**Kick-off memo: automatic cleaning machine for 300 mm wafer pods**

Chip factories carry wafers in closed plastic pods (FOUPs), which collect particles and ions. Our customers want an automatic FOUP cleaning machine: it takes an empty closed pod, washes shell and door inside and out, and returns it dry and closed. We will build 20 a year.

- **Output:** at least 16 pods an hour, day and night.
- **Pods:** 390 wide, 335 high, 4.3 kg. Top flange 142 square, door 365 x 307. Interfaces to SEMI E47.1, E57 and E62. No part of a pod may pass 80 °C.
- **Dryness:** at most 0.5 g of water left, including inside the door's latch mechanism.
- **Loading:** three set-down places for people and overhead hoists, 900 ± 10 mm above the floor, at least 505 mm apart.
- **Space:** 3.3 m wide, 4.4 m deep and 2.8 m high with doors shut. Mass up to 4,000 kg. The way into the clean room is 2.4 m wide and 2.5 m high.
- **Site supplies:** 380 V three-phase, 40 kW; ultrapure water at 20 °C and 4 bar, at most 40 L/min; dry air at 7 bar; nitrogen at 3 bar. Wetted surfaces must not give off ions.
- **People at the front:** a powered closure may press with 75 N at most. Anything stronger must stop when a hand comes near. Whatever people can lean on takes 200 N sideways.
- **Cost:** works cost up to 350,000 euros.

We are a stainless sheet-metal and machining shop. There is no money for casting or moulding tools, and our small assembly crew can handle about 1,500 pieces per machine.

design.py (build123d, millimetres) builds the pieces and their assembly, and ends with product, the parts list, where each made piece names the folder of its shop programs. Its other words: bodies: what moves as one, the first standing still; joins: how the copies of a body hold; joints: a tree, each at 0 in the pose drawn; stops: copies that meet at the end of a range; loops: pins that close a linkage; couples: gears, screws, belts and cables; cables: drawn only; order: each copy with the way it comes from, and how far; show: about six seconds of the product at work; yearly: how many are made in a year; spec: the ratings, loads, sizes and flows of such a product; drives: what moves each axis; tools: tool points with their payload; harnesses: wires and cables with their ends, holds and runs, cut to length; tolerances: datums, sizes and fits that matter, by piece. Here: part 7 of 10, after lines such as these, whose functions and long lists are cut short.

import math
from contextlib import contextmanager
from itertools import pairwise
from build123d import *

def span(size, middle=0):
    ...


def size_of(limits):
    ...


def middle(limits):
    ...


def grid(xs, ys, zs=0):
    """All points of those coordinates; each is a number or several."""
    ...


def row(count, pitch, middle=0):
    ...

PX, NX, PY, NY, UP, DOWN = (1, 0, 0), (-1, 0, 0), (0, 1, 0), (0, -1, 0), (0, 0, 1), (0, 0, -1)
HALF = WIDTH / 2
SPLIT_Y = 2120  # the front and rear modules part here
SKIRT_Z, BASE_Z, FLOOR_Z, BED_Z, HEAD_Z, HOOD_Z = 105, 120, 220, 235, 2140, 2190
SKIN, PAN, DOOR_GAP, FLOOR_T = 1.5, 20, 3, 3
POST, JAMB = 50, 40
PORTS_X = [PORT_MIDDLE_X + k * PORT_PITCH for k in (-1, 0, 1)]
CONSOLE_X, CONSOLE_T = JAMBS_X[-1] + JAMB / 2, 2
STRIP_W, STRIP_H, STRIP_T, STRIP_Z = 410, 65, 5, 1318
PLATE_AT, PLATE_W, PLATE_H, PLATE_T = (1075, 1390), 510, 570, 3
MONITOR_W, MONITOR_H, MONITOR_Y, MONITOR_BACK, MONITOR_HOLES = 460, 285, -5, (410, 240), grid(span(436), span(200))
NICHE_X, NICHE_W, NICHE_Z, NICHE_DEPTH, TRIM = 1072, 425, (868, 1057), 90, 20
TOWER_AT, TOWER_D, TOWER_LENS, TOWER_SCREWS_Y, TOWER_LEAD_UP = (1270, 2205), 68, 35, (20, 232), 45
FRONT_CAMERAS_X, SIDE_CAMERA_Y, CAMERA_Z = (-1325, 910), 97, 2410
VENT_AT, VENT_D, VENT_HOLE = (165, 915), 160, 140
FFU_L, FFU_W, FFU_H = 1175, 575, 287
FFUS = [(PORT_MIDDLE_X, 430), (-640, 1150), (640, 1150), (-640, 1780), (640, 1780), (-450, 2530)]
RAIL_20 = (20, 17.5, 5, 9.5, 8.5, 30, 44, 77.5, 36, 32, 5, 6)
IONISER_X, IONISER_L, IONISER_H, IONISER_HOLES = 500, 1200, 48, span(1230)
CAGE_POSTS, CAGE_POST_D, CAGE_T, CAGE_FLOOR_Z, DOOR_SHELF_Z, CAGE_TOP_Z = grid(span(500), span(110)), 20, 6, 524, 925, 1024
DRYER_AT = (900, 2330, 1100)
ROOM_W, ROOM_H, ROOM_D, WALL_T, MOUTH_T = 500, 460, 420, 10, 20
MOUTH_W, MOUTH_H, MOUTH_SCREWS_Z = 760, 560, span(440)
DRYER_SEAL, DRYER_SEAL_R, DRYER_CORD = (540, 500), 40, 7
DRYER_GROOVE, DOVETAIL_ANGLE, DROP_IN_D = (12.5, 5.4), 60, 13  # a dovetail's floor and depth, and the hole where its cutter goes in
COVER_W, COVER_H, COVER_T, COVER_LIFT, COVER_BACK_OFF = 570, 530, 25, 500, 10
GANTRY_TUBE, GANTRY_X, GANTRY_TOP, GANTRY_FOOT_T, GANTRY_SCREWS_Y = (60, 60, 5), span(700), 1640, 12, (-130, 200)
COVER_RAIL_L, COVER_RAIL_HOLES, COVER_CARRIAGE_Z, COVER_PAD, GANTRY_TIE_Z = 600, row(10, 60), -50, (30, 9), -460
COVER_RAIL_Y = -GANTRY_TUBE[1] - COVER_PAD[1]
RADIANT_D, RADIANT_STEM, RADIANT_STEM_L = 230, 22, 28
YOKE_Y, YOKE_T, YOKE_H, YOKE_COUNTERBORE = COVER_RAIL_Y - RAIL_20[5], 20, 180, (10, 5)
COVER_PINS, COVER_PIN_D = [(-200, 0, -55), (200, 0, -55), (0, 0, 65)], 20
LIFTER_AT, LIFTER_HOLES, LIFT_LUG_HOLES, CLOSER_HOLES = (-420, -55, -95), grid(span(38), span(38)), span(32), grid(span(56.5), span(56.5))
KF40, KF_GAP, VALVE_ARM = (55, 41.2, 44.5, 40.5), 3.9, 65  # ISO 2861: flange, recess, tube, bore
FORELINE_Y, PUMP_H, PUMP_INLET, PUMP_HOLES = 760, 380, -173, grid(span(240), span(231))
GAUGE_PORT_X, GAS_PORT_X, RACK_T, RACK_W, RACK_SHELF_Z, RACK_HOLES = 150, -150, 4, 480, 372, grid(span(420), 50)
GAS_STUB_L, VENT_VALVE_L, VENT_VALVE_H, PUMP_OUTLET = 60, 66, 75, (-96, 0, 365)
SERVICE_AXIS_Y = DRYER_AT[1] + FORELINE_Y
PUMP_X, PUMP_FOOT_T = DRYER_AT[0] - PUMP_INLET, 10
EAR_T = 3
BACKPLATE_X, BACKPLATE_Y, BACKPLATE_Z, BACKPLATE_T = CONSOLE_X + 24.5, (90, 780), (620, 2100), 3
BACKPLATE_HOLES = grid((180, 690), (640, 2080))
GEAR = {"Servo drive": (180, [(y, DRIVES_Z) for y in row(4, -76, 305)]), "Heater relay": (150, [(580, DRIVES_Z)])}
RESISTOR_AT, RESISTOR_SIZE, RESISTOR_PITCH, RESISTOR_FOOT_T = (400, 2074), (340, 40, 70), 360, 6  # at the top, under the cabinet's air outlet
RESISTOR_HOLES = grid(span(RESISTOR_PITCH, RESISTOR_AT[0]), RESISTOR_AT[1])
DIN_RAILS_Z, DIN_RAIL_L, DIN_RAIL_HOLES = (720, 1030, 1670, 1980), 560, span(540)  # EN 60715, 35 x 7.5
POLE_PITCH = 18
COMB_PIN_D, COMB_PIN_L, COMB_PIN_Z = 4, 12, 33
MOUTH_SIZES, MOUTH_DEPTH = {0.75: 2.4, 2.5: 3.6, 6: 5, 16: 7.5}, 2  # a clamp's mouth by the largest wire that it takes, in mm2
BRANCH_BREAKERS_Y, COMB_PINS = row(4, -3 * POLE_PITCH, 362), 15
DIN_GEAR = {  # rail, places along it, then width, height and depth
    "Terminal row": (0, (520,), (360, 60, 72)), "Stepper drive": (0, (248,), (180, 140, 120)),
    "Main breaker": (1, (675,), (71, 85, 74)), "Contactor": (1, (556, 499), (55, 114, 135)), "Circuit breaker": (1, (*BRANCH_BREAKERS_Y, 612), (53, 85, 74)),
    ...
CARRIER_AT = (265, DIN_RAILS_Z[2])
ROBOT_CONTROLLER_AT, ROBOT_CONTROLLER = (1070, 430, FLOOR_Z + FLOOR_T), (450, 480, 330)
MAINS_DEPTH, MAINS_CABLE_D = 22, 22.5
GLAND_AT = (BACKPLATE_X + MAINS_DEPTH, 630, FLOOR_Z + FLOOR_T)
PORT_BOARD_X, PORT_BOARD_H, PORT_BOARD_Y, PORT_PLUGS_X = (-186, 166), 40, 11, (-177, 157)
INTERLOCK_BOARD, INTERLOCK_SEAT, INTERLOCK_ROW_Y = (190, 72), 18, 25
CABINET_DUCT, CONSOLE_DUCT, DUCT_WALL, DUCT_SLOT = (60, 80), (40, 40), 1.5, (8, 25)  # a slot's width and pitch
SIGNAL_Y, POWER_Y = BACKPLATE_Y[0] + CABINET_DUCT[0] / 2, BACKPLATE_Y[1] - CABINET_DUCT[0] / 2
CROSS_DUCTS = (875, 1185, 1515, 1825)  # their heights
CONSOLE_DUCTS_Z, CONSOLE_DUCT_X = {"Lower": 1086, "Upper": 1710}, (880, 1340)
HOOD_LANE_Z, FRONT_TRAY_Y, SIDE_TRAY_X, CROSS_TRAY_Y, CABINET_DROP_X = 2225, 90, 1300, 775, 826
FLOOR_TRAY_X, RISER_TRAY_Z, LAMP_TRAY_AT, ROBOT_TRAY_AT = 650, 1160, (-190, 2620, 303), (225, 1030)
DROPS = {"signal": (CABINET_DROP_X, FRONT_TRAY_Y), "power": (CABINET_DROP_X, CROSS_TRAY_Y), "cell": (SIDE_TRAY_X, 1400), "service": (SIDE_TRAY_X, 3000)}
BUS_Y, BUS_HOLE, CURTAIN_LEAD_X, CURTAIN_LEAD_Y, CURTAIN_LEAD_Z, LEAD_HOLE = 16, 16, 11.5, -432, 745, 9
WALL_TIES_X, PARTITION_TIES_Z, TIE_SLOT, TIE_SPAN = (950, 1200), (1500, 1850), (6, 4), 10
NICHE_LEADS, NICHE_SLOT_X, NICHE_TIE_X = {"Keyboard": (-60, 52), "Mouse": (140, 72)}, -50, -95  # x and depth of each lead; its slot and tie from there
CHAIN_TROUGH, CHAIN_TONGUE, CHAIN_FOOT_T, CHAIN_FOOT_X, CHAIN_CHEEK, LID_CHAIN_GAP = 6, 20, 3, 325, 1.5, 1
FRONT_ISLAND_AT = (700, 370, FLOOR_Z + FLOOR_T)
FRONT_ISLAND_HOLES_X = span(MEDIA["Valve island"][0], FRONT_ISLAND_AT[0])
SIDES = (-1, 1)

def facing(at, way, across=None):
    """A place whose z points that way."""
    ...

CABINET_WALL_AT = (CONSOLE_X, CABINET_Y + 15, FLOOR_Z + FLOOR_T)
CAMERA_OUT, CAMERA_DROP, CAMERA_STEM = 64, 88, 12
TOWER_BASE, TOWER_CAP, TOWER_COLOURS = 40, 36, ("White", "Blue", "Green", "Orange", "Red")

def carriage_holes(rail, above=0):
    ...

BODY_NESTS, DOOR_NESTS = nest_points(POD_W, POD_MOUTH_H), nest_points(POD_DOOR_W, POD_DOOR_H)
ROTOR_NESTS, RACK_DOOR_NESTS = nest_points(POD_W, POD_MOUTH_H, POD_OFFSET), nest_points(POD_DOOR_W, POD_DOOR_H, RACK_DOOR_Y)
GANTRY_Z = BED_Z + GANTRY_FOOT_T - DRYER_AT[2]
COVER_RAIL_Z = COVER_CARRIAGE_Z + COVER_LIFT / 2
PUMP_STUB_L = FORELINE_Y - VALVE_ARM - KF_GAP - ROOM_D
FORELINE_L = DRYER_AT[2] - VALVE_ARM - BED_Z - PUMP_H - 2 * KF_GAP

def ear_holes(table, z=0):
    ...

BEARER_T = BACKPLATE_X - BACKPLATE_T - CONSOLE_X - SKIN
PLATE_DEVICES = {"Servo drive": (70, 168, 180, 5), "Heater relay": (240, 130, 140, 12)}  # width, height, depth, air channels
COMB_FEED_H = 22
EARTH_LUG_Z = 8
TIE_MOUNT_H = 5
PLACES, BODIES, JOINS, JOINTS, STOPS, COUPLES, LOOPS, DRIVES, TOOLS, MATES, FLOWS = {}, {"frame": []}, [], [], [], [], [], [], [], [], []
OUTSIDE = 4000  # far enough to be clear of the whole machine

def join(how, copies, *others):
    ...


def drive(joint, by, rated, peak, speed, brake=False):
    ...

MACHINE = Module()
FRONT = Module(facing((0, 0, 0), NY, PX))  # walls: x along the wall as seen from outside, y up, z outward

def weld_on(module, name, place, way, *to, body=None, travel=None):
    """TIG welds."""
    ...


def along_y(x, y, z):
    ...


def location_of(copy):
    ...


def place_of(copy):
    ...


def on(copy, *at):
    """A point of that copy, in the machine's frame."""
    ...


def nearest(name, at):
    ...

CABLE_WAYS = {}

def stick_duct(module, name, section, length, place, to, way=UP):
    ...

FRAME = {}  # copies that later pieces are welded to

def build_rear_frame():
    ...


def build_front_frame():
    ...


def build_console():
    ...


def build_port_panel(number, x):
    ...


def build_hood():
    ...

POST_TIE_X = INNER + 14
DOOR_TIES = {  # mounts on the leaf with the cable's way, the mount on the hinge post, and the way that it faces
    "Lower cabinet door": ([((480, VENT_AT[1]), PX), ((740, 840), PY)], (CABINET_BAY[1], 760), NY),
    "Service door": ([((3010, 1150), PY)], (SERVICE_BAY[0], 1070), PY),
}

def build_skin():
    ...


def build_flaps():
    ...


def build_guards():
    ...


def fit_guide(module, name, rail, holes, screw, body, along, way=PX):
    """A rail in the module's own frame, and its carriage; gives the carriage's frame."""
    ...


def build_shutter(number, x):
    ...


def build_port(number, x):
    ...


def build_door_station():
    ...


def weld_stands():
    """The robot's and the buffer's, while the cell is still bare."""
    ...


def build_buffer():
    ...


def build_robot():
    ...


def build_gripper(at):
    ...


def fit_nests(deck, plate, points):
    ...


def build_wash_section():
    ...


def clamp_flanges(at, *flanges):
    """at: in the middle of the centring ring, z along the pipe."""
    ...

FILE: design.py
def build_dryer():
    at = MACHINE.sub(Pos(*DRYER_AT))
    lifter, rack = at.sub(Pos(*LIFTER_AT)), at.sub(Pos(0, ROOM_D / 2, -ROOM_H / 2))
    valve_y = ROOM_D + PUMP_STUB_L
    with at.group("dryer", NY):
        posts = at.put("Gantry post", grid(GANTRY_X, -GANTRY_TUBE[1] / 2))
        for x, post in zip(GANTRY_X, posts):
            weld_on(at, "Gantry foot", (x, 0, GANTRY_Z), DOWN, post)
        weld_on(lifter, "Lifter bracket", (0, 0, 0), NX, posts[0])
        weld_on(at, "Chamber base rail", (0, POST / 2, GANTRY_TIE_Z), PY, *posts)  # one weldment, so that both rails' seats are cut in one setting
        seats = [at.sub(facing((x, COVER_RAIL_Y, COVER_RAIL_Z), NY, UP)) for x in GANTRY_X]
        for seat, post in zip(seats, posts):
            weld_on(seat, "Cover rail pad", (0, 0, 0), UP, post)
        with at.group("vacuum chamber", PY):  # seal welds inside, stitch welds outside
            mouth = at.put("Chamber mouth")
            sides = weld_on(at, "Chamber side plate", grid(span(ROOM_W + WALL_T), 0), PY, mouth)
            ends = weld_on(at, "Chamber level plate", [Location((0, 0, side * (ROOM_H + WALL_T) / 2), (0, 90 + 90 * side, 0)) for side in SIDES], PY, mouth, *sides)
            back = weld_on(at, "Chamber back plate", (0, ROOM_D, 0), PY, *sides, *ends)
            pump_stub, gauge_stub = weld_on(at, "Pump stub", [facing((x, valve_y, 0), PY) for x in (0, GAUGE_PORT_X)], PY, back)
            gas_stub = weld_on(at, "Gas stub", facing((GAS_PORT_X, ROOM_D, 0), PY), PY, back)
            weld_on(at, "Vent valve", facing((GAS_PORT_X, ROOM_D + GAS_STUB_L, 0), PY, NX), PY, gas_stub)  # an orbital weld
            with rack.group("rack", NY):
                deck = rack.put("Rack floor")
                shelf = weld_on(rack, "Rack shelf", (0, 0, RACK_SHELF_Z), UP, *weld_on(rack, "Rack side", grid(span(RACK_W - 16), 0), UP, deck))
                fit_nests(rack, deck, BODY_NESTS)
                fit_nests(rack.sub(Pos(0, 0, RACK_SHELF_Z)), shelf, RACK_DOOR_NESTS)
            rack.screws("Countersunk screw M4x12", [(x, y, CAGE_T) for x, y, _ in RACK_HOLES], UP, then=(0, 0, 60))  # vented
            for side in SIDES:
                port = at.sub(facing((0, ROOM_D / 2, side * ROOM_H / 2), (0, 0, -side), PY))
                port.put("Radiant heater", way=[(0, 0, RADIANT_STEM_L + (32 if side < 0 else 5)), (-OUTSIDE, 0, 0)])
                port.put("Nose nut M22", facing((0, 0, -WALL_T), DOWN), DOWN)
            for side, wall in zip(SIDES, sides):
                join("glue", at.put("Heater mat", facing((side * (ROOM_W / 2 + WALL_T), middle((MOUTH_T, ROOM_D)), 0), (side, 0, 0), PY), (side, 0, 0)), wall)
            join("snap", at.put("Cover seal", (0, DRYER_GROOVE[1] - DRYER_CORD / 2, 0), NY), mouth)  # the dovetail's mouth is 0.7 narrower than the cord
        at.screws("Cap screw M8x35", grid(GANTRY_X, MOUTH_T, MOUTH_SCREWS_Z), PY)
        carriages = [fit_guide(seat, "Cover rail", RAIL_20, COVER_RAIL_HOLES, "Cap screw M5x20", "cover lift", -COVER_LIFT / 2) for seat in seats]
        lift = lifter.unit(Rot(0, 0, 180), DOWN, ("Lifting cylinder", None), ("Lifting rod", "cover lift"))
        lifter.screws("Cap screw M6x20", [(x, y, 10) for x, y, _ in LIFTER_HOLES], UP)
        lifter.put("Lifter lug", (0, 0, 42), UP, "cover lift")
        with at.group("vacuum cover", NY):
            at.put("Vacuum cover", body="cover")
            at.put("Cover pin", [facing((x, -COVER_T, z), NY) for x, _, z in COVER_PINS], NY, "cover")
            closer = at.unit(facing((0, YOKE_Y, 0), PY, PX), NY, ("Closing cylinder", "cover lift"), ("Closing rod", "cover"))
            yoke = at.put("Cover yoke", (0, YOKE_Y, 0), NY, "cover lift")
            join("press", at.put("Cover bush", [facing((x, YOKE_Y, z), NY) for x, _, z in COVER_PINS], NY, "cover lift"), yoke)
            at.screws("Cap screw M8x35", [(x, YOKE_Y - YOKE_T, z) for x, z, _ in CLOSER_HOLES], NY, "cover lift")
        for carriage in carriages:
            carriage.screws("Cap screw M5x20", carriage_holes(RAIL_20, YOKE_T - YOKE_COUNTERBORE[1]), UP, "cover lift")
        at.screws("Cap screw M8x35", grid([LIFTER_AT[0] + x for x in LIFT_LUG_HOLES], YOKE_Y - YOKE_T, LIFTER_AT[2] + 42), NY, "cover lift")
    at.screws("Cap screw M10x25", grid(GANTRY_X, GANTRY_SCREWS_Y, GANTRY_Z), UP)
    inlet, outlet = (at.sub(Pos(0, FORELINE_Y, -VALVE_ARM - z)) for z in (FORELINE_L + 1.5 * KF_GAP, KF_GAP / 2))
    port = at.sub(facing((0, valve_y + KF_GAP / 2, 0), PY, UP))
    port.put("Centring ring KF40")
    with at.group("pump set", PY):
        pump = MACHINE.put("Vacuum pump", (PUMP_X, SERVICE_AXIS_Y, BED_Z))
        inlet.put("Centring ring KF40")
        hose = inlet.put("Foreline", (0, 0, KF_GAP / 2))
        clamp_flanges(inlet, pump, hose)
        outlet.put("Centring ring KF40")
        valve = at.put("Vacuum valve", Location((0, FORELINE_Y, -VALVE_ARM), (0, 0, -90)))
        clamp_flanges(outlet, hose, valve)
    clamp_flanges(port, valve, pump_stub)
    port = at.sub(facing((GAUGE_PORT_X, valve_y + KF_GAP / 2, 0), PY, PX))
    port.put("Centring ring KF40")
    clamp_flanges(port, gauge_stub, port.put("Vacuum gauge", facing((0, 0, KF_GAP / 2), DOWN)))
    MACHINE.screws("Cap screw M8x25", [(PUMP_X + x, SERVICE_AXIS_Y + y, BED_Z + PUMP_FOOT_T) for x, y, _ in PUMP_HOLES], UP)
    at.joint("cover lift", "slide", "frame", (0, YOKE_Y, COVER_CARRIAGE_Z), UP, (0, COVER_LIFT), [lift[::-1]], after={"cover": COVER_BACK_OFF})
    at.joint("cover", "slide", "cover lift", (0, YOKE_Y, 0), NY, (0, COVER_BACK_OFF), [closer[::-1]])
    drive("cover lift", lift, 633, 754, 200, True)
    drive("cover", closer, 1680, 1870, 20)
    MATES.extend([[pump_stub, "KF40 flange"], [gauge_stub, "KF40 flange"], [gas_stub, "weld end 6.35", at.point((GAS_PORT_X, ROOM_D + GAS_STUB_L, 0)), list(PY)]])


def build_control_cabinet():
    at = MACHINE.sub(facing((BACKPLATE_X, 0, 0), PX, PY))
    bearers = weld_on(at, "Backplate bearer", [(0, z, -BACKPLATE_T - BEARER_T / 2) for _, z, _ in BACKPLATE_HOLES[:2]], NX, FRAME["cabinet wall"])
    weld_on(at, "Earth stud", (BACKPLATE_Y[1] + 20, BACKPLATE_HOLES[0][1], -BACKPLATE_T), UP, bearers[0])
    with at.group("electrical plate", UP):
        plate = at.put("Backplate", (middle(BACKPLATE_Y), middle(BACKPLATE_Z), 0))
        rails = at.put("Mounting rail", grid(middle(BACKPLATE_Y), DIN_RAILS_Z))
        at.screws("Button screw M5x8", grid([middle(BACKPLATE_Y) + x for x in DIN_RAIL_HOLES], DIN_RAILS_Z, 1), UP)
        for y in (SIGNAL_Y, POWER_Y):
            stick_duct(at, "Upright duct", CABINET_DUCT, size_of(BACKPLATE_Z), along_y(y, middle(BACKPLATE_Z), 0), plate)
        for z in CROSS_DUCTS:
            stick_duct(at, "Cross duct", CABINET_DUCT, size_of(BACKPLATE_Y) - 2 * CABINET_DUCT[0] - 2, (middle(BACKPLATE_Y), z, 0), plate)
        gear = {}
        for name, (rail, places, _) in DIN_GEAR.items():
            gear[name] = at.put(name, grid(places, DIN_RAILS_Z[rail]))
            join("snap", gear[name], rails[rail])  # by its sprung rail latch
        comb = at.put("Comb busbar", (BRANCH_BREAKERS_Y[2], DIN_RAILS_Z[1] + height_of("Circuit breaker") / 2, 0), [(0, 15, 0), (0, 0, OUTSIDE)])
        join("press", comb, *gear["Circuit breaker"][:4], *gear["Residual current breaker"])  # its pins plug into their spring sockets
        carrier = at.put("Board carrier", (*CARRIER_AT, 0))
        join("snap", carrier, rails[2])
        join("snap", at.put("Interlock board", (*CARRIER_AT, INTERLOCK_SEAT)), carrier)
        at.put("Braking resistor", (*RESISTOR_AT, 0))
        at.screws("Button screw M5x8", [(y, z, RESISTOR_FOOT_T) for y, z, _ in RESISTOR_HOLES], UP)
        for name, (_, places) in GEAR.items():
            at.put(name, [(y, z, 0) for y, z in places])
        at.screws("Button screw M5x8", ear_holes(GEAR, EAR_T), UP)
    FRAME["backplate screw"] = at.screws("Cap screw M6x20", BACKPLATE_HOLES, UP)[0]
    join("rests", MACHINE.put("Robot controller", ROBOT_CONTROLLER_AT, PX), FRAME["port floor"])
    MACHINE.put("Valve island", facing(FRONT_ISLAND_AT, UP, NY))
    MACHINE.screws("Button screw M5x8", grid(FRONT_ISLAND_HOLES_X, FRONT_ISLAND_AT[1], FRONT_ISLAND_AT[2] + EAR_T), UP)
    FRAME["console"] = weld_on(FRONT, "Console panel", (CONSOLE_X, SKIRT_Z, 0), UP, FRAME["jambs"][-1], FRAME[1, POST / 2])  # before the shutter's plastic guide is on that jamb


def height_of(name):
    return (DIN_GEAR[name][2] if name in DIN_GEAR else PLATE_DEVICES[name])[1]


build_rear_frame()
build_wash_section()
build_dryer()
build_front_frame()
weld_stands()
build_control_cabinet()
build_flaps()
for port_number, port_x in enumerate(PORTS_X, 1):
    build_port_panel(port_number, port_x)
    build_port(port_number, port_x)
    build_shutter(port_number, port_x)
build_door_station()
build_gripper(build_robot())
build_buffer()
build_console()
build_skin()
build_guards()
build_hood()

# ---------------------------------------------------------------- wiring

HARNESSES, TERMINAL_MOUTHS = [], {}
BREAKOUT = 45  # a branch leaves its bundle this far before the corner
BRANCH_GAP, BUNDLE_GAP = 18, 32  # in the wall of a duct
SENSOR_LEAD, THIN_HOSE, HOSE, AIR_HOSE = "4x0.14 robot cable", "PU hose 4x2.5", "PU hose 6x4", "PU hose 16x11"

PURGE_HOSE, GAS_HOSE, FILL_HOSE, PROCESS_HOSE, PUMP_HOSE = (f"PFA hose {size}" for size in ("4x2.5", "6x4", "12x10", "16x13", "19x16"))
CABLE_D = {"5x16 cable": MAINS_CABLE_D, "4x10 cable": 16.6, "4x1.5 cable": 8, "3x0.75 cable": 5.7, "3x0.75 silicone cable": 6, "2x0.5 cable": 5, "2x0.25 cable": 4, "4x0.25 cable": 4.8, "7x0.25 cable": 5.8,
           "4x0.25 screened cable": 5.3, "6x0.25 screened cable": 6, "6x0.5 screened cable": 6.9, "8x0.34 screened cable": 6.9, "10x0.34 screened cable": 7.8,
           SENSOR_LEAD: 3.8, "4x0.5 screened robot cable": 6.2, "6x0.25 screened robot cable": 6.2, "12x1 screened cable": 11.7, "8x0.14 robot cable": 4.9, "8x0.25 cable": 6.3, "4x0.5 cable": 5.7, "12x0.25 screened cable": 9,
           "Cat6": 5.5, "HDMI cable": 5.5, "USB cable": 3, THIN_HOSE: 4, HOSE: 6, "PU hose 10x7": 10, AIR_HOSE: 16,
           GAS_HOSE: 6, PURGE_HOSE: 4, FILL_HOSE: 12, PROCESS_HOSE: 16, PUMP_HOSE: 19}
PLUG_L = {"spring": 2, "ferrule": 5, "RJ45": 22, "M8": 30, "M12": 40, "M23": 64}
MAINS_CORES = {"L1": "brown", "L2": "black", "L3": "grey", "N": "blue", "PE": "green-yellow"}  # HD 308
SIGNAL_CORES = ("brown", "white", "blue", "black", "grey", "pink", "violet", "orange", "red", "yellow")  # EN 60947-5-2
DC, BUS = ("+24V", "GND"), ("+24V", "BUS_A", "GND", "BUS_B")
WINDINGS, ENCODER, BATTERY, BRAKE = ("A1", "A2", "B1", "B2"), ("5V", "0V", "ENC_A", "ENC_B"), ("BAT_P", "BAT_M"), ("BRAKE_P", "BRAKE_M")


def phases(after):
    return [f"{after}_L{k}" for k in (1, 2, 3)]


def nets_of(unit, *cores):
    return [f"{unit}_{core}" for core in cores]


def toward(start, end):
    return tuple(round((b - a) / math.dist(start, end), 5) + 0.0 for a, b in zip(start, end))


def moved(point, way, length):
    return tuple(round(p + w * length, 3) for p, w in zip(point, way))


def corners(points):
    """Without points on a straight, and without stretches that are walked there and back."""
    line = []
    for point in points:
        while len(line) > 1 and (point == line[-1] or abs(sum(a * b for a, b in zip(toward(*line[-2:]), toward(line[-1], point)))) > 0.9999):
            line.pop()
        line += [point] * (not line or point != line[-1])
    return line


def swept_length(points, most):
    """Along the points, each corner rounded from that far before it at most."""
    sides, ways = [math.dist(*side) for side in pairwise(points)], [toward(*side) for side in pairwise(points)]
    length = sum(sides)
    for k, (a, b) in enumerate(pairwise(ways)):
        turn = max(0.001, math.radians(Vector(a).get_angle(Vector(b))))
        length -= min(most, sides[k] / (1 + (k > 0)), sides[k + 1] / (1 + (k + 2 < len(sides)))) * (2 - turn / math.tan(turn / 2))
    return length


class Harness:
    """Each end has its line of points to a place that all share, as a rule the foot of a cabinet duct; where lines part, the bundle branches.
    depth, across: its lane in the cabinet's ducts."""

    def __init__(self, name, riser_y=SIGNAL_Y, depth=MAINS_DEPTH, across=0, after="Fan filter unit-6"):
        self.x, self.y, self.across = BACKPLATE_X + depth, riser_y + across, across
        self.entry = {"name": name, "after": after, "ends": {}, "holds": {}, "runs": [], "wires": [], "cables": []}
        self.lines, self.nets, self.grips, self.free, self.chained, self.wrap_ends = {}, {}, {}, {}, [], []
        self.clamps, self.thickest, self.sleeved = {}, {}, []

    def __enter__(self):
        return self

    def __exit__(self, *_):
        (root, first), *others = self.lines.items()
        self.branch(root, first[:1], first[:1], {end: corners(first + line[::-1])[1:] for end, line in others})
        for end, line in self.lines.items():
            fan = max(BRANCH_GAP, 0.6 * len(self.nets[end]) * self.entry["ends"][end].get("pitch", 0))
            for way in CABLE_WAYS.values():
                for k, side in enumerate(pairwise(line)):
                    way.open_for(*side, BUNDLE_GAP if k else fan)
        for end, (device, offset, side, pitch) in self.clamps.items():
            mouth = next(size for mm2, size in MOUTH_SIZES.items() if mm2 >= self.thickest[end])
            mouths = TERMINAL_MOUTHS.setdefault(device, {})
            for at in grid(row(len(self.nets[end]), pitch, offset), side, self.x - BACKPLATE_X):
                mouths[at] = max(mouth, mouths.get(at, 0))
        HARNESSES.append({key: value for key, value in self.entry.items() if value})

    def riser(self, z):
        return [(self.x, self.y, z), (self.x, self.y, 0)]

    def cross_duct(self, y, z, side):
        """From a place on the backplate into the next duct above (1) or below (-1)."""
        level = side * min(side * duct for duct in CROSS_DUCTS if side * (duct - z) > 0) + self.across
        return [(self.x, y, z), (self.x, y, level), *self.riser(level)]

    def end(self, name, line, free=None, **entry):
        """free: the length of the run that arrives here, if that is not dressed to its line."""
        self.lines[name], self.nets[name], self.free[name] = line, [], free
        self.entry["ends"][name] = entry if "board" in entry else {**entry, "at": line[0], "out": toward(*line[:2])}
        return name

    def terminal(self, name, copy, side, offset=0, by="ferrule", pitch=5, then=None):
        """On the upper (1) or lower (-1) face of a device on the backplate; then: a level, and the line on from it, where there is no duct."""
        y, z = round(place_of(copy).Y + offset, 1), round(place_of(copy).Z + side * height_of(copy.rpartition("-")[0]) / 2, 1)
        line = [(self.x, y, z), (self.x, y, then[0]), *then[1:]] if then else self.cross_duct(y, z, side)
        if by == "ferrule":
            self.clamps[name] = (copy.rpartition("-")[0], offset, side, pitch)
        return self.end(name, line, on=copy, by=by, row=PY, **({"pitch": pitch, "fitted_in_place": True} if by == "ferrule" else {"keyed": "numbered sleeves"}))

    def grip(self, name, at, free=None, **entry):
        self.grips[at], self.free[name] = (name, entry), free
        return at

    def tie(self, name, at, to="Tie mount", **more):
        return self.grip(name, at, tie=nearest(to, at), **more)

    def chain(self, name, copy, size, moving_tie, to):
        """The line from the tie on the moving piece through an energy chain."""
        r, reach = size[4], size[5] * size[6] + CHAIN_TONGUE / 2
        self.chained.append(f"{name} moving")
        return [self.tie(f"{name} moving", moving_tie, to), moved(moving_tie, toward(on(copy, 1, 0, 0), on(copy, 0, 0, 0)), (location_of(copy).inverse() * Pos(moving_tie)).position.X + r),
                on(copy, -r, 0, -r), self.grip(f"{name} fixed", on(copy, reach, 0, -r), tie=copy)]

    def port(self, name, copy, line, by="fitting", **entry):
        return self.end(name, line, on=copy, by=by, **entry)

    def hoses(self, start, stop, kind, count=1):
        self.entry["cables"] += [{"kind": kind, "d": CABLE_D[kind], "from": start, "to": stop}] * count

    def pin(self, end, net, mm2):
        """Two thin wires of one net share a device's clamp in a twin ferrule, but each has its own in a row of terminals."""
        self.thickest[end] = max(mm2, self.thickest.get(end, 0))
        if net not in self.nets[end] or self.entry["ends"][end].get("on", "").startswith(("Terminal row", "Circuit protector", "Valve island", "Heater relay")):
            self.nets[end].append(net)
            return str(len(self.nets[end]))
        return str(self.nets[end].index(net) + 1)

    def wires(self, start, stop, mm2, amps, nets):
        for net in nets:
            colour = {"N": "light blue", "PE": "green-yellow"}.get(net.split("_")[-1], "black" if net[-2:] in MAINS_CORES else "dark blue")  # EN 60204-1
            self.entry["wires"].append([net, f"{start}.{self.pin(start, net, mm2)}", f"{stop}.{self.pin(stop, net, mm2)}", f"{mm2} mm2 {colour}", amps * (net != "PE")])

    def cable(self, start, stop, kind, amps=0.1, nets=(), neutral=None):
        loads = {"PE": 0, "N": neutral or amps, **dict.fromkeys(ENCODER, 0.08), **dict.fromkeys(BATTERY, 0.01), **dict.fromkeys(BRAKE, 0.3)}
        mm2 = float(kind.split()[0].partition("x")[2] or 0)
        cores = [[net, self.pin(start, net, mm2), self.pin(stop, net, mm2), MAINS_CORES.get(net.split("_")[-1], SIGNAL_CORES[k]), loads.get(net.split("_", 1)[-1], amps)] for k, net in enumerate(nets)]
        self.entry["cables"].append({"kind": kind, "d": CABLE_D[kind], "from": start, "to": stop, **({"cores": cores} if cores else {"amps": amps})})

    def hold(self, at, along, name=None, entry=()):
        name = name or f"b{len(self.entry['holds']) + 1}"
        self.entry["holds"][name] = {**dict(entry), "at": at, "along": along}
        return name

    def branch(self, start, points, walked, lines):
        """Follows the lines as far as they keep together."""
        while True:
            ahead = min((line[0] for line in lines.values()), key=lambda point: math.dist(walked[-1], point))
            points, walked, ways = [*points, ahead], corners([*walked, ahead]), {}
            for end, line in lines.items():
                if not (rest := line[line[0] == ahead:]):
                    return self.run(start, corners(points), end, lines)
                ways.setdefault(toward(ahead, rest[0]), {})[end] = rest
            if len(ways) > 1:
                break
            lines, = ways.values()
        along = toward(*walked[-2:])
        at = moved(ahead, along, -min(BREAKOUT, math.dist(*walked[-2:]) / 2))
        fork = self.hold(at, along)
        self.run(start, corners([*points, at]), fork, lines)
        for lines in ways.values():
            self.branch(fork, [at, ahead], walked, lines)

    def run(self, start, points, stop, ends):
        """Parted at each grip; ends: those that lie beyond it."""
        stretch, cables = points[:1], [cable for cable in self.entry["cables"] if (cable["from"] in ends) != (cable["to"] in ends)]
        for a, b in pairwise(points):
            for at in sorted(self.grips, key=lambda point: math.dist(a, point)):
                if at != a and math.dist(a, at) + math.dist(at, b) < math.dist(a, b) + 0.001:
                    name = self.hold(at, toward(b, a) if self.grips[at][0] in self.chained else toward(a, b), *self.grips[at])
                    self.stretch(start, [*stretch, at], name, cables)
                    start, stretch = name, [at]
            stretch += [b] * (b != stretch[-1])
        self.stretch(start, stretch, stop, cables)

    def stretch(self, start, points, stop, cables, wrapped=False):
        """In a chain, in ducts and trays, free if it springs back, or else dressed by hand. A long run is wrapped on its way to the tray."""
        sides = list(pairwise(points))
        held = {name: [sum(way.holds(*side) for copy, way in CABLE_WAYS.items() if copy.startswith(name)) for side in sides] for name in dict.fromkeys(copy.split("-")[0] for copy in CABLE_WAYS)}
        name = max(held, key=lambda name: sum(held[name]))
        length, share = swept_length(points, 12 * max((cable["d"] for cable in cables), default=1)), 0 if self.free.get(stop) else sum(held[name]) / swept_length(points, 0)
        free = self.free.get(stop) or round(length - sum(PLUG_L.get(self.entry["ends"].get(end, {}).get("by", "hold").split()[0], 0) for end in (start, stop)))
        if stop in self.chained:
            run = {"via": [start, free, stop], "chain": True}
        elif share > 0.53:
            run = {"via": [start, 0, *points[1:-1], stop], "in": max((copy for copy in CABLE_WAYS if copy.startswith(name)), key=lambda copy: sum(CABLE_WAYS[copy].holds(*side) for side in sides))}
        elif share > 0.25 and length > 1300:
            name = next((first for first in ("Upright duct", "Long wide tray") if sum(held[first]) > 300), name)
            steps = [(k, moved(a, toward(a, b), step), b) for k, (a, b) in enumerate(sides) for step in range(100, round(math.dist(a, b)) - 100, 50)]
            ways = [way for copy, way in CABLE_WAYS.items() if copy.startswith(name)]
            ways = [way for way in ways if sum(way.holds(*side) for side in sides) > 600] or ways
            lying = [(k, at) for k, at, b in steps if any(way.holds(at, moved(at, toward(at, b), 1)) for way in ways)]
            before = swept_length([*points[:lying[0][0] + 1], lying[0][1]], 0) > swept_length([lying[-1][1], *points[lying[-1][0] + 1:]], 0)
            if {start, stop} & set(self.wrap_ends):
                before = (start in self.wrap_ends) == wrapped
            k, at = lying[0 if before else -1]
            self.wrap_ends.append(wrap_end := self.hold(at, toward(*sides[k])))
            self.stretch(start, [*points[:k + 1], at], wrap_end, cables, before or "duct" in name)
            return self.stretch(wrap_end, [at, *points[k + 1:]], stop, cables, not before and "duct" not in name)
        elif self.free.get(stop) or any(cable["d"] > 6 or {"hose", "robot", "silicone"} & set(cable["kind"].split()) for cable in cables):
            run = {"via": [start, free, *points[1:-1], stop], **({"cover": "ties"} if len(cables) > 2 and free > 150 else {})}
        else:
            run = {"via": [start, 0, *points[1:-1], stop], "dressed": True}
        cover = "spiral" if wrapped else "sleeve" if {start, stop} & set(self.sleeved) else None
        self.entry["runs"].append({**run, **({"cover": cover} if cover else {})})


TERMINALS, UNDER_PLATE_Z = "Terminal row-1", 580
SERVO_DRIVES = {unit: f"Servo drive-{k}" for k, unit in enumerate(("LIFT1", "ROTOR1", "LIFT2", "ROTOR2"), 1)}
FIELD_LANE, SAFETY_LANE = -10, 10  # from the middle of the front tray


def console_duct(harness, name, x, y):
    z = CONSOLE_DUCTS_Z[name]
    return [(x, y, z), (harness.x, y, z), *harness.riser(z)]


def front_tray(harness, x, lane):
    y = FRONT_TRAY_Y + lane
    return [(x, y, HOOD_LANE_Z), (CABINET_DROP_X, y, HOOD_LANE_Z), (CABINET_DROP_X, y, HEAD_Z + 5), *harness.riser(BACKPLATE_Z[1] - 10)]


def control_end(harness, copy, duct, y):
    """The contact block of a control on the console."""
    x, z = round(place_of(copy).X), round(place_of(copy).Z)
    return harness.end(copy.lower(), [(x, y, z + (10 if duct == "Upper" else -10)), *console_duct(harness, duct, x, y)], on=copy, by="ferrule", row=PX, pitch=4)


def wire_supply():
    with Harness("Supply cable", after=FRAME["backplate screw"]) as lead:
        terminals = lead.terminal("terminals", TERMINALS, -1, GLAND_AT[1] - place_of(TERMINALS).Y, pitch=12, then=[UNDER_PLATE_Z])
        gland = lead.grip("gland", moved(GLAND_AT, UP, 22), free=445, by="Mains gland-1")
        lead.cable(lead.end("facility", [(*GLAND_AT[:2], 20), gland], free=228, by="open"), terminals, "5x16 cable", 50, [*MAINS_CORES], neutral=10)
    with Harness("Earth bonds", after=FRAME["backplate screw"]) as bonds:
        y, floor_z, (_, rear_y, rear_z), (front_x, front_y, front_z) = 690, FLOOR_Z + 40, tuple(place_of("Earth stud-1")), tuple(place_of("Earth stud-2"))
        terminals, under = bonds.terminal("terminals", TERMINALS, -1, y - place_of(TERMINALS).Y, pitch=12, then=[UNDER_PLATE_Z]), (bonds.x, y, 540)
        lines = {"Earth stud-2": [(front_x + EARTH_LUG_Z, front_y, front_z), (front_x + EARTH_LUG_Z, front_y, under[2]), under],
                 "Earth stud-1": [*grid(FLOOR_TRAY_X, (rear_y, rear_y - 60), rear_z + EARTH_LUG_Z), *grid(FLOOR_TRAY_X, (rear_y - 120, 900), floor_z), (FLOOR_TRAY_X, y, 325), (bonds.x, y, 325)]}
        for (stud, line), axis in zip(lines.items(), (PX, UP)):
            bonds.wires(terminals, bonds.end(stud.lower(), line, on=stud, by="ring M8", row=axis), 16, 0, ["PE"])
    with Harness("Robot supply", after="Robot controller-1") as lead:
        y, top = 480, ROBOT_CONTROLLER_AT[2] + ROBOT_CONTROLLER[2]
        terminals = lead.terminal("terminals", TERMINALS, -1, y - place_of(TERMINALS).Y, then=[630])
        lead.cable(terminals, lead.end("controller", grid(950, y, (top, 630)), free=290, on="Robot controller-1", by="lead"), "4x1.5 cable", 4, [*phases("F3"), "PE"])


def wire_mains():
    on_bench = {"riser_y": POWER_Y, "after": "Heater relay-1"}
    with Harness("Feed links", depth=40, **on_bench) as link:
        ends = link.terminal("terminals", TERMINALS, 1, place_of("Main breaker-1").Y - place_of(TERMINALS).Y, pitch=12), link.terminal("breaker", "Main breaker-1", -1, pitch=POLE_PITCH)
        link.wires(*ends, 16, 50, ["L1", "L2", "L3"])
        link.wires(*ends, 16, 10, ["N"])
    with Harness("Main links", depth=44, across=-8, **on_bench) as link:
        main = link.terminal("main breaker", "Main breaker-1", 1, pitch=POLE_PITCH)
        link.wires(main, link.terminal("contactor", "Contactor-1", 1, pitch=POLE_PITCH), 16, 44, phases("Q1"))
        link.wires(main, link.terminal("neutral bar", TERMINALS, 1, 95), 16, 10, ["N"])
    with Harness("Auxiliary links", depth=COMB_PIN_Z, across=14, **on_bench) as link:  # from the second tier of the contactor's supply terminals
        link.wires(link.terminal("contactor", "Contactor-1", 1, POLE_PITCH), link.terminal("breaker 5", "Circuit breaker-5", 1, POLE_PITCH), 16, 3.4, phases("Q1")[2:])
    with Harness("Fan links", depth=44, across=20, **on_bench) as link:  # from the second tier of the load terminals
        link.wires(*[link.terminal(name, copy, 1, -POLE_PITCH / 2, pitch=POLE_PITCH) for name, copy in (("contactor", "Contactor-2"), ("breaker 5", "Circuit breaker-5"))], 16, 2.3, phases("K2")[:2])
    with Harness("Tank links", depth=44, across=10, **on_bench) as link:
        link.wires(link.terminal("breaker", "Circuit breaker-1", -1, pitch=POLE_PITCH), link.terminal("switch", "Heater relay-1", -1, 45, pitch=12), 10, 27.4, phases("F1"))
    with Harness("Contactor links", across=14, **on_bench) as link:
        link.wires(*[link.terminal(f"contactor {k}", f"Contactor-{k}", -1, pitch=POLE_PITCH) for k in (1, 2)], 16, 44, phases("K1"))
    with Harness("Busbar links", depth=COMB_PIN_Z, across=14, **on_bench) as link:
        feed = link.cross_duct(BRANCH_BREAKERS_Y[0], place_of("Comb busbar-1").Z + COMB_FEED_H, 1)
        link.wires(link.terminal("contactor", "Contactor-2", 1, pitch=POLE_PITCH), link.end("busbar", feed, on="Comb busbar-1", by="ferrule", row=PY, pitch=POLE_PITCH), 16, 44, phases("K2"))
    with Harness("Mains", across=-8, **on_bench) as mains:
        supply = mains.terminal("power supply", "Power supply-1", -1, pitch=8)
        heaters, robot, servos, others = (mains.terminal(f"breaker {k}", f"Circuit breaker-{k}", -1, pitch=POLE_PITCH) for k in range(2, 6))
        neutral, earth = (mains.terminal(name, TERMINALS, 1, offset, pitch=6) for name, offset in (("neutral bar", 45), ("earth bar", 0)))
        relay = mains.terminal("heater switches", "Heater relay-1", -1, -95, pitch=10)
        mains.wires(heaters, relay, 2.5, 9.2, phases("F2"))
        mains.wires(mains.terminal("heater earth", TERMINALS, 1, -70), relay, 10, 0, ["PE"])
        mains.wires(neutral, mains.terminal("breaker 6 neutral", "Residual current breaker-1", 1, -1.5 * POLE_PITCH), 2.5, 6.5, ["N"])
        lamps = mains.terminal("breaker 6", "Residual current breaker-1", -1, pitch=POLE_PITCH)
        mains.wires(lamps, mains.terminal("lamp and mat switches", "Heater relay-1", -1, -40, pitch=8), 1.5, 6.5, ["F6_N", *phases("F6")])
        mains.wires(robot, mains.terminal("robot terminals", TERMINALS, 1, -40), 1.5, 4, phases("F3"))
        mains.wires(others, mains.terminal("fan terminals", TERMINALS, 1, -110, pitch=12), 1.5, 2.3, phases("F5")[:2])
        mains.wires(others, supply, 1.5, 3.4, phases("F5")[2:])
        loads = {supply: 3.4}
        for copy, phase in zip(SERVO_DRIVES.values(), (0, 1, 0, 2)):
            servo = mains.terminal(copy.lower(), copy, -1, pitch=8)
            loads[servo] = 4.5 if phase else 2.8
            mains.wires(servos, servo, 1.5, loads[servo], [phases("F4")[phase]])
        for load, amps in loads.items():
            mains.wires(neutral, load, 1.5, amps, ["N"])
            mains.wires(earth, load, 1.5, 0, ["PE"])
    with Harness("Resistor leads", depth=52, across=-20, **on_bench) as leads:
        y, z = RESISTOR_AT
        resistor = leads.end("resistor", [(leads.x, y + RESISTOR_SIZE[0] / 2, z), *leads.riser(z)], on="Braking resistor-1", by="lead")
        for unit, copy in SERVO_DRIVES.items():
            leads.cable(leads.terminal(copy.lower(), copy, -1), resistor, "2x0.5 cable", 1.4, nets_of(unit, "DUMP_P", "DUMP_B"))


def wire_fans():
    with Harness("Fans", POWER_Y, 44, 8) as fans:
        terminals = [fans.terminal(f"terminals {k + 1}", TERMINALS, -1, offset, then=[UNDER_PLATE_Z, *fans.riser(UNDER_PLATE_Z)]) for k, offset in enumerate((-100, -150))]
        drop = [*grid(CABINET_DROP_X, CROSS_TRAY_Y, (HOOD_LANE_Z, HEAD_Z)), *fans.riser(BACKPLATE_Z[1] - 10)]
        for k, (x, y) in enumerate(FFUS):
            if abs(x) > FFU_L / 2:
                cord, tray = (x - math.copysign(FFU_L / 2 - 5, x), y + math.copysign(40, x)), (0, y + math.copysign(40, x))
            else:
                cord, tray = ((150, y + FFU_W / 2 - 5), (150, CROSS_TRAY_Y)) if y < CROSS_TRAY_Y else ((0, y - FFU_W / 2 + 5), (0, SPLIT_Y + 50))
            line = [(*cord, 2300), (*tray, 2300), (*tray, HOOD_LANE_Z), (tray[0], CROSS_TRAY_Y, HOOD_LANE_Z), *drop]
            fans.cable(terminals[k // 3], fans.end(f"fan {k + 1}", line, on=f"Fan filter unit-{k + 1}", by="lead"), "3x0.75 cable", 0.75, [phases("F5")[k // 3], "N", "PE"])
        earth = fans.terminal("deck bonds", TERMINALS, 1, -150, pitch=8)
        for stud in FRAME["deck studs"]:
            x, y, z = on(stud, 0, 0, EARTH_LUG_Z)
            line = [*grid((x, x - math.copysign(50, x)), y, z), *grid(0, (y, CROSS_TRAY_Y), HOOD_LANE_Z), *drop]
            fans.wires(earth, fans.end(stud.lower(), corners(line), on=stud, by="ring M8", row=UP), 4, 0, ["PE"])
    with Harness("Vent fan", POWER_Y, 59) as vent:
        (((first_y, z), _), ((last_y, last_z), _)), (post_y, post_z), _ = DOOR_TIES["Lower cabinet door"]
        off, wall_y = TIE_MOUNT_H + 2, CABINET_WALL_AT[1] - SKIN - 2
        x, y = HALF - SKIN - off, post_y - off
        outlet = vent.terminal("protector", "Circuit protector-1", -1, 40)
        line = [(x, VENT_AT[0] + VENT_HOLE / 2, z), vent.tie("door", (x, first_y, z)), (x, last_y, z), vent.tie("hinge", (x, last_y, last_z), free=485), (x, last_y, last_z - 40),
                (x - 10, last_y, 600), (POST_TIE_X, y - 10, 600), (POST_TIE_X, y, post_z - 40), vent.tie("post", (POST_TIE_X, y, post_z)), (POST_TIE_X, y, z), (1320, y, z), (1270, wall_y, z),
                *[vent.tie(f"wall {k + 1}", (at, wall_y, z), "Cabinet wall") for k, at in enumerate(WALL_TIES_X[::-1])], (vent.x, wall_y, z), *vent.riser(z)]
        vent.cable(outlet, vent.end("fan", line, on="Cabinet vent-1", by="lead"), "2x0.25 cable", 0.25, DC)


def wire_control():
    with Harness("Control", depth=22, across=-12, after="Robot controller-1") as control:
        stepper = control.terminal("stepper drive", "Stepper drive-1", 1, -30)
        control.wires(control.terminal("power supply", "Power supply-1", 1, pitch=8), control.terminal("protector feed", "Circuit protector-1", 1, 45, pitch=8), 6, 24, DC)
        upper, lower = control.terminal("upper outlets", "Circuit protector-1", 1, -10), control.terminal("lower outlets", "Circuit protector-1", -1, -40)
        for copy, offset, amps in (("Computer-1", 50, 2.5), ("Network switch-1", 45, 0.9), ("Controller-1", 38, 1), ("Input output module-1", 38, 2), ("Input output module-2", 38, 2)):
            control.wires(upper, control.terminal(copy.lower(), copy, -1, offset), 0.75, amps, DC)
        safety = control.terminal("safety relay", "Safety relay-1", -1, 20)
        control.wires(lower, safety, 0.75, 2, DC)
        control.wires(lower, stepper, 2.5, 8, DC)
        control.wires(safety, stepper, 0.5, 0.05, [*nets_of("PORTS_STO", "A", "B"), *nets_of("CELL_STO", "A", "B")])
        coils = [control.terminal(f"coil {k}", f"Contactor-{k}", 1, pitch=8) for k in (1, 2)]
        for k, coil in enumerate(coils, 1):
            control.wires(safety, coil, 0.5, 0.3, [f"COIL_{k}", f"COIL_{k}_RETURN", f"MIRROR_{k}"])
        control.wires(*coils, 0.5, 0.01, ["MIRROR_LINK"])
        control.wires(control.terminal("heater outputs", "Input output module-1", -1, -15), control.terminal("heater inputs", "Heater relay-1", 1, 20), 0.25, 0.02, [*(f"HEAT_{k}" for k in range(1, 12)), "PUMP_ON", "GND"])
        robot, robot_stop = (control.end(name, [*grid(x, (ROBOT_CONTROLLER_AT[1] - ROBOT_CONTROLLER[1] / 2, control.y), z), *control.riser(z)], on="Robot controller-1", by=by)
                             for name, x, z, by in (("robot network", 900, 500, "RJ45"), ("robot safety", 900, 420, "M12 8")))
        control.cable(control.terminal("robot outputs", "Safety relay-1", 1, -30, pitch=4), robot_stop, "6x0.25 screened cable", 0.02, nets_of("ROBOT", "STOP_A", "STOP_B", "STOP_0V", "GUARD_A", "GUARD_B", "GUARD_0V"))
        hosts = [control.terminal(f"{name.lower()} network", f"{name}-1", -1, offset, "RJ45") for name, offset in (("Controller", 10), ("Safety relay", -35), ("Computer", -10))]
        for k, host in enumerate((robot, *hosts)):
            control.cable(control.terminal(f"switch port {k + 1}", "Network switch-1", -1, 21 * k - 43, "RJ45"), host, "Cat6")
    with Harness("Servo control", depth=44, across=-16, after="Heater relay-1") as control:
        torque_off, feed = control.terminal("servo outputs", "Safety relay-1", -1), control.terminal("outlet", "Circuit protector-1", -1, -40)
        sources = dict.fromkeys(("LIFT", "ROTOR"), torque_off)
        for k, (unit, copy) in enumerate(SERVO_DRIVES.items()):  # from drive to drive: 24 V for logic and brakes, and two channels each for lids and rotors
            servo, group = control.terminal(copy.lower(), copy, 1, pitch=7), unit[:-1]
            control.wires(feed, servo, 0.75, round(0.55 * (len(SERVO_DRIVES) - k), 2), DC)
            control.wires(sources[group], servo, 0.5, 0.05, nets_of(f"{group}_STO", "A", "B"))
            feed = sources[group] = servo
    with Harness("Motion bus", depth=56, after="Heater relay-1") as bus:
        master = bus.terminal("controller", "Controller-1", -1, -10, "RJ45")
        for k, copy in enumerate(SERVO_DRIVES.values(), 1):
            bus.cable(master, bus.terminal(f"servo {k} in", copy, 1, 10, "RJ45"), "Cat6")
            master = bus.terminal(f"servo {k} out", copy, 1, -10, "RJ45")
        bus.cable(master, bus.terminal("stepper in", "Stepper drive-1", 1, 20, "RJ45"), "Cat6")


def wire_console_and_hood():
    lane_y = 18
    with Harness("Console and hood", depth=44) as field:
        board_end = (PORTS_X[-1] + PORT_BOARD_X[1], BUS_Y, STRIP_Z)
        ports = field.end("ports", [board_end, (field.x, BUS_Y, STRIP_Z), *field.riser(STRIP_Z)], board="Port board-3", ref="J2")
        field.cable(field.terminal("port bus", "Controller-1", -1, -35), ports, "4x0.25 screened cable", 0.4, BUS)
        field.sleeved.append(ports)  # through the jamb

        def monitor(name, x, by):
            return field.end(name, [(x, lane_y, PLATE_AT[1] + MONITOR_Y - MONITOR_BACK[1] / 2), *console_duct(field, "Lower", x, lane_y)], on="Monitor-1", by=by, row=PX)

        field.cable(field.terminal("video out", "Computer-1", -1, -45, "HDMI"), monitor("video in", 940, "HDMI"), "HDMI cable")
        field.cable(field.terminal("touch port", "Computer-1", -1, -10, "USB-A"), monitor("touch", 980, "USB-B"), "USB cable")
        field.cable(field.terminal("monitor outlet", "Circuit protector-1", 1, 20), monitor("monitor supply", 1020, "pluggable 3.81 2"), "2x0.5 cable", 1.1, DC)
        for (name, (x, y)), (lead_y, lead_z, slack), offset in zip(NICHE_LEADS.items(), ((-20, 883, 345), (-32, 888, 370)), (20, 50)):
            x, z = NICHE_X + x, NICHE_Z[1] + SKIN + CABLE_D["USB cable"] / 2
            line = [*grid(x, (lead_y, y), lead_z), (x, y, z - 40), (x + NICHE_SLOT_X - 10, y, z), field.tie(f"{name.lower()} tie", (x + NICHE_TIE_X, y, z), "Keyboard niche"), (field.x, y, z), *field.riser(z)]
            field.cable(field.terminal(f"{name.lower()} port", "Computer-1", -1, offset, "USB-A"), field.end(name.lower(), line, free=slack, on=f"{name}-1", by="lead"), "USB cable")
        controls = {"Stop button-1": ("Lower", "+24V", "STOP_1"), "Power lamp-1": ("Upper", "POWER_ON", "GND"), "Power lamp-2": ("Upper", "DRIVES_ON", "GND")}
        for (copy, (duct, *nets)), offset in zip(controls.items(), row(3, 22, 11)):
            field.cable(field.terminal(f"{copy.lower()} channel", "Input output module-2", -1, offset), control_end(field, copy, duct, lane_y), "2x0.25 cable", 0.03, nets)
        stems = [grid(x, (CAMERA_STEM, FRONT_TRAY_Y + FIELD_LANE), CAMERA_Z) for x in FRONT_CAMERAS_X] + [grid((HALF - CAMERA_STEM, HALF - 75), SIDE_CAMERA_Y, CAMERA_Z)]
        for k, stem in enumerate(stems):
            camera = field.end(f"camera {k + 1}", [*stem, *front_tray(field, stem[1][0], FIELD_LANE)], on=f"Camera-{k + 1}", by="RJ45")
            field.cable(field.terminal(f"switch port {k + 5}", "Network switch-1", -1, 25 * k - 35, "RJ45"), camera, "Cat6")
    with Harness("Tower lead", depth=56, across=-10) as tower:
        lead = [*grid(TOWER_AT[0], (0, FRONT_TRAY_Y + FIELD_LANE), TOWER_AT[1] + TOWER_LEAD_UP), *front_tray(tower, TOWER_AT[0] - 90, FIELD_LANE)]
        tower.cable(tower.terminal("tower outputs", "Input output module-1", -1, -15), tower.end("tower", lead, on="Signal tower-1", by="lead"), "7x0.25 cable", 0.3, ["GND", "BUZZER", *(f"TOWER_{colour.upper()}" for colour in TOWER_COLOURS)])
    with Harness("Ioniser lead", depth=56, across=-10) as bar:
        start, (x, y) = on("Ioniser-1", IONISER_L / 2, 0, -IONISER_H / 2), DROPS["cell"]
        lead = [start, moved(start, PX, 60), (x - 90, y, start[2]), *grid(x - 13, y, (start[2], HOOD_LANE_Z)), *front_tray(bar, x - 13, FIELD_LANE)]
        bar.cable(bar.terminal("outlet", "Circuit protector-1", -1, 10), bar.end("ioniser", lead, on="Ioniser-1", by="lead"), "2x0.25 cable", 0.3, DC)
    for k, (left, right) in enumerate(pairwise(PORTS_X), 1):
        with Harness(f"Port link {k}", after=f"@port panel {k + 1}") as link:
            ends = [link.end(f"board {k + side}", [(x, BUS_Y, STRIP_Z)], board=f"Port board-{k + side}", ref=f"J{2 - side}") for side, x in enumerate((left + PORT_BOARD_X[1], right + PORT_BOARD_X[0]))]
            link.cable(*ends, "4x0.25 screened cable", 0.3, BUS)
            link.sleeved += ends  # through the jamb
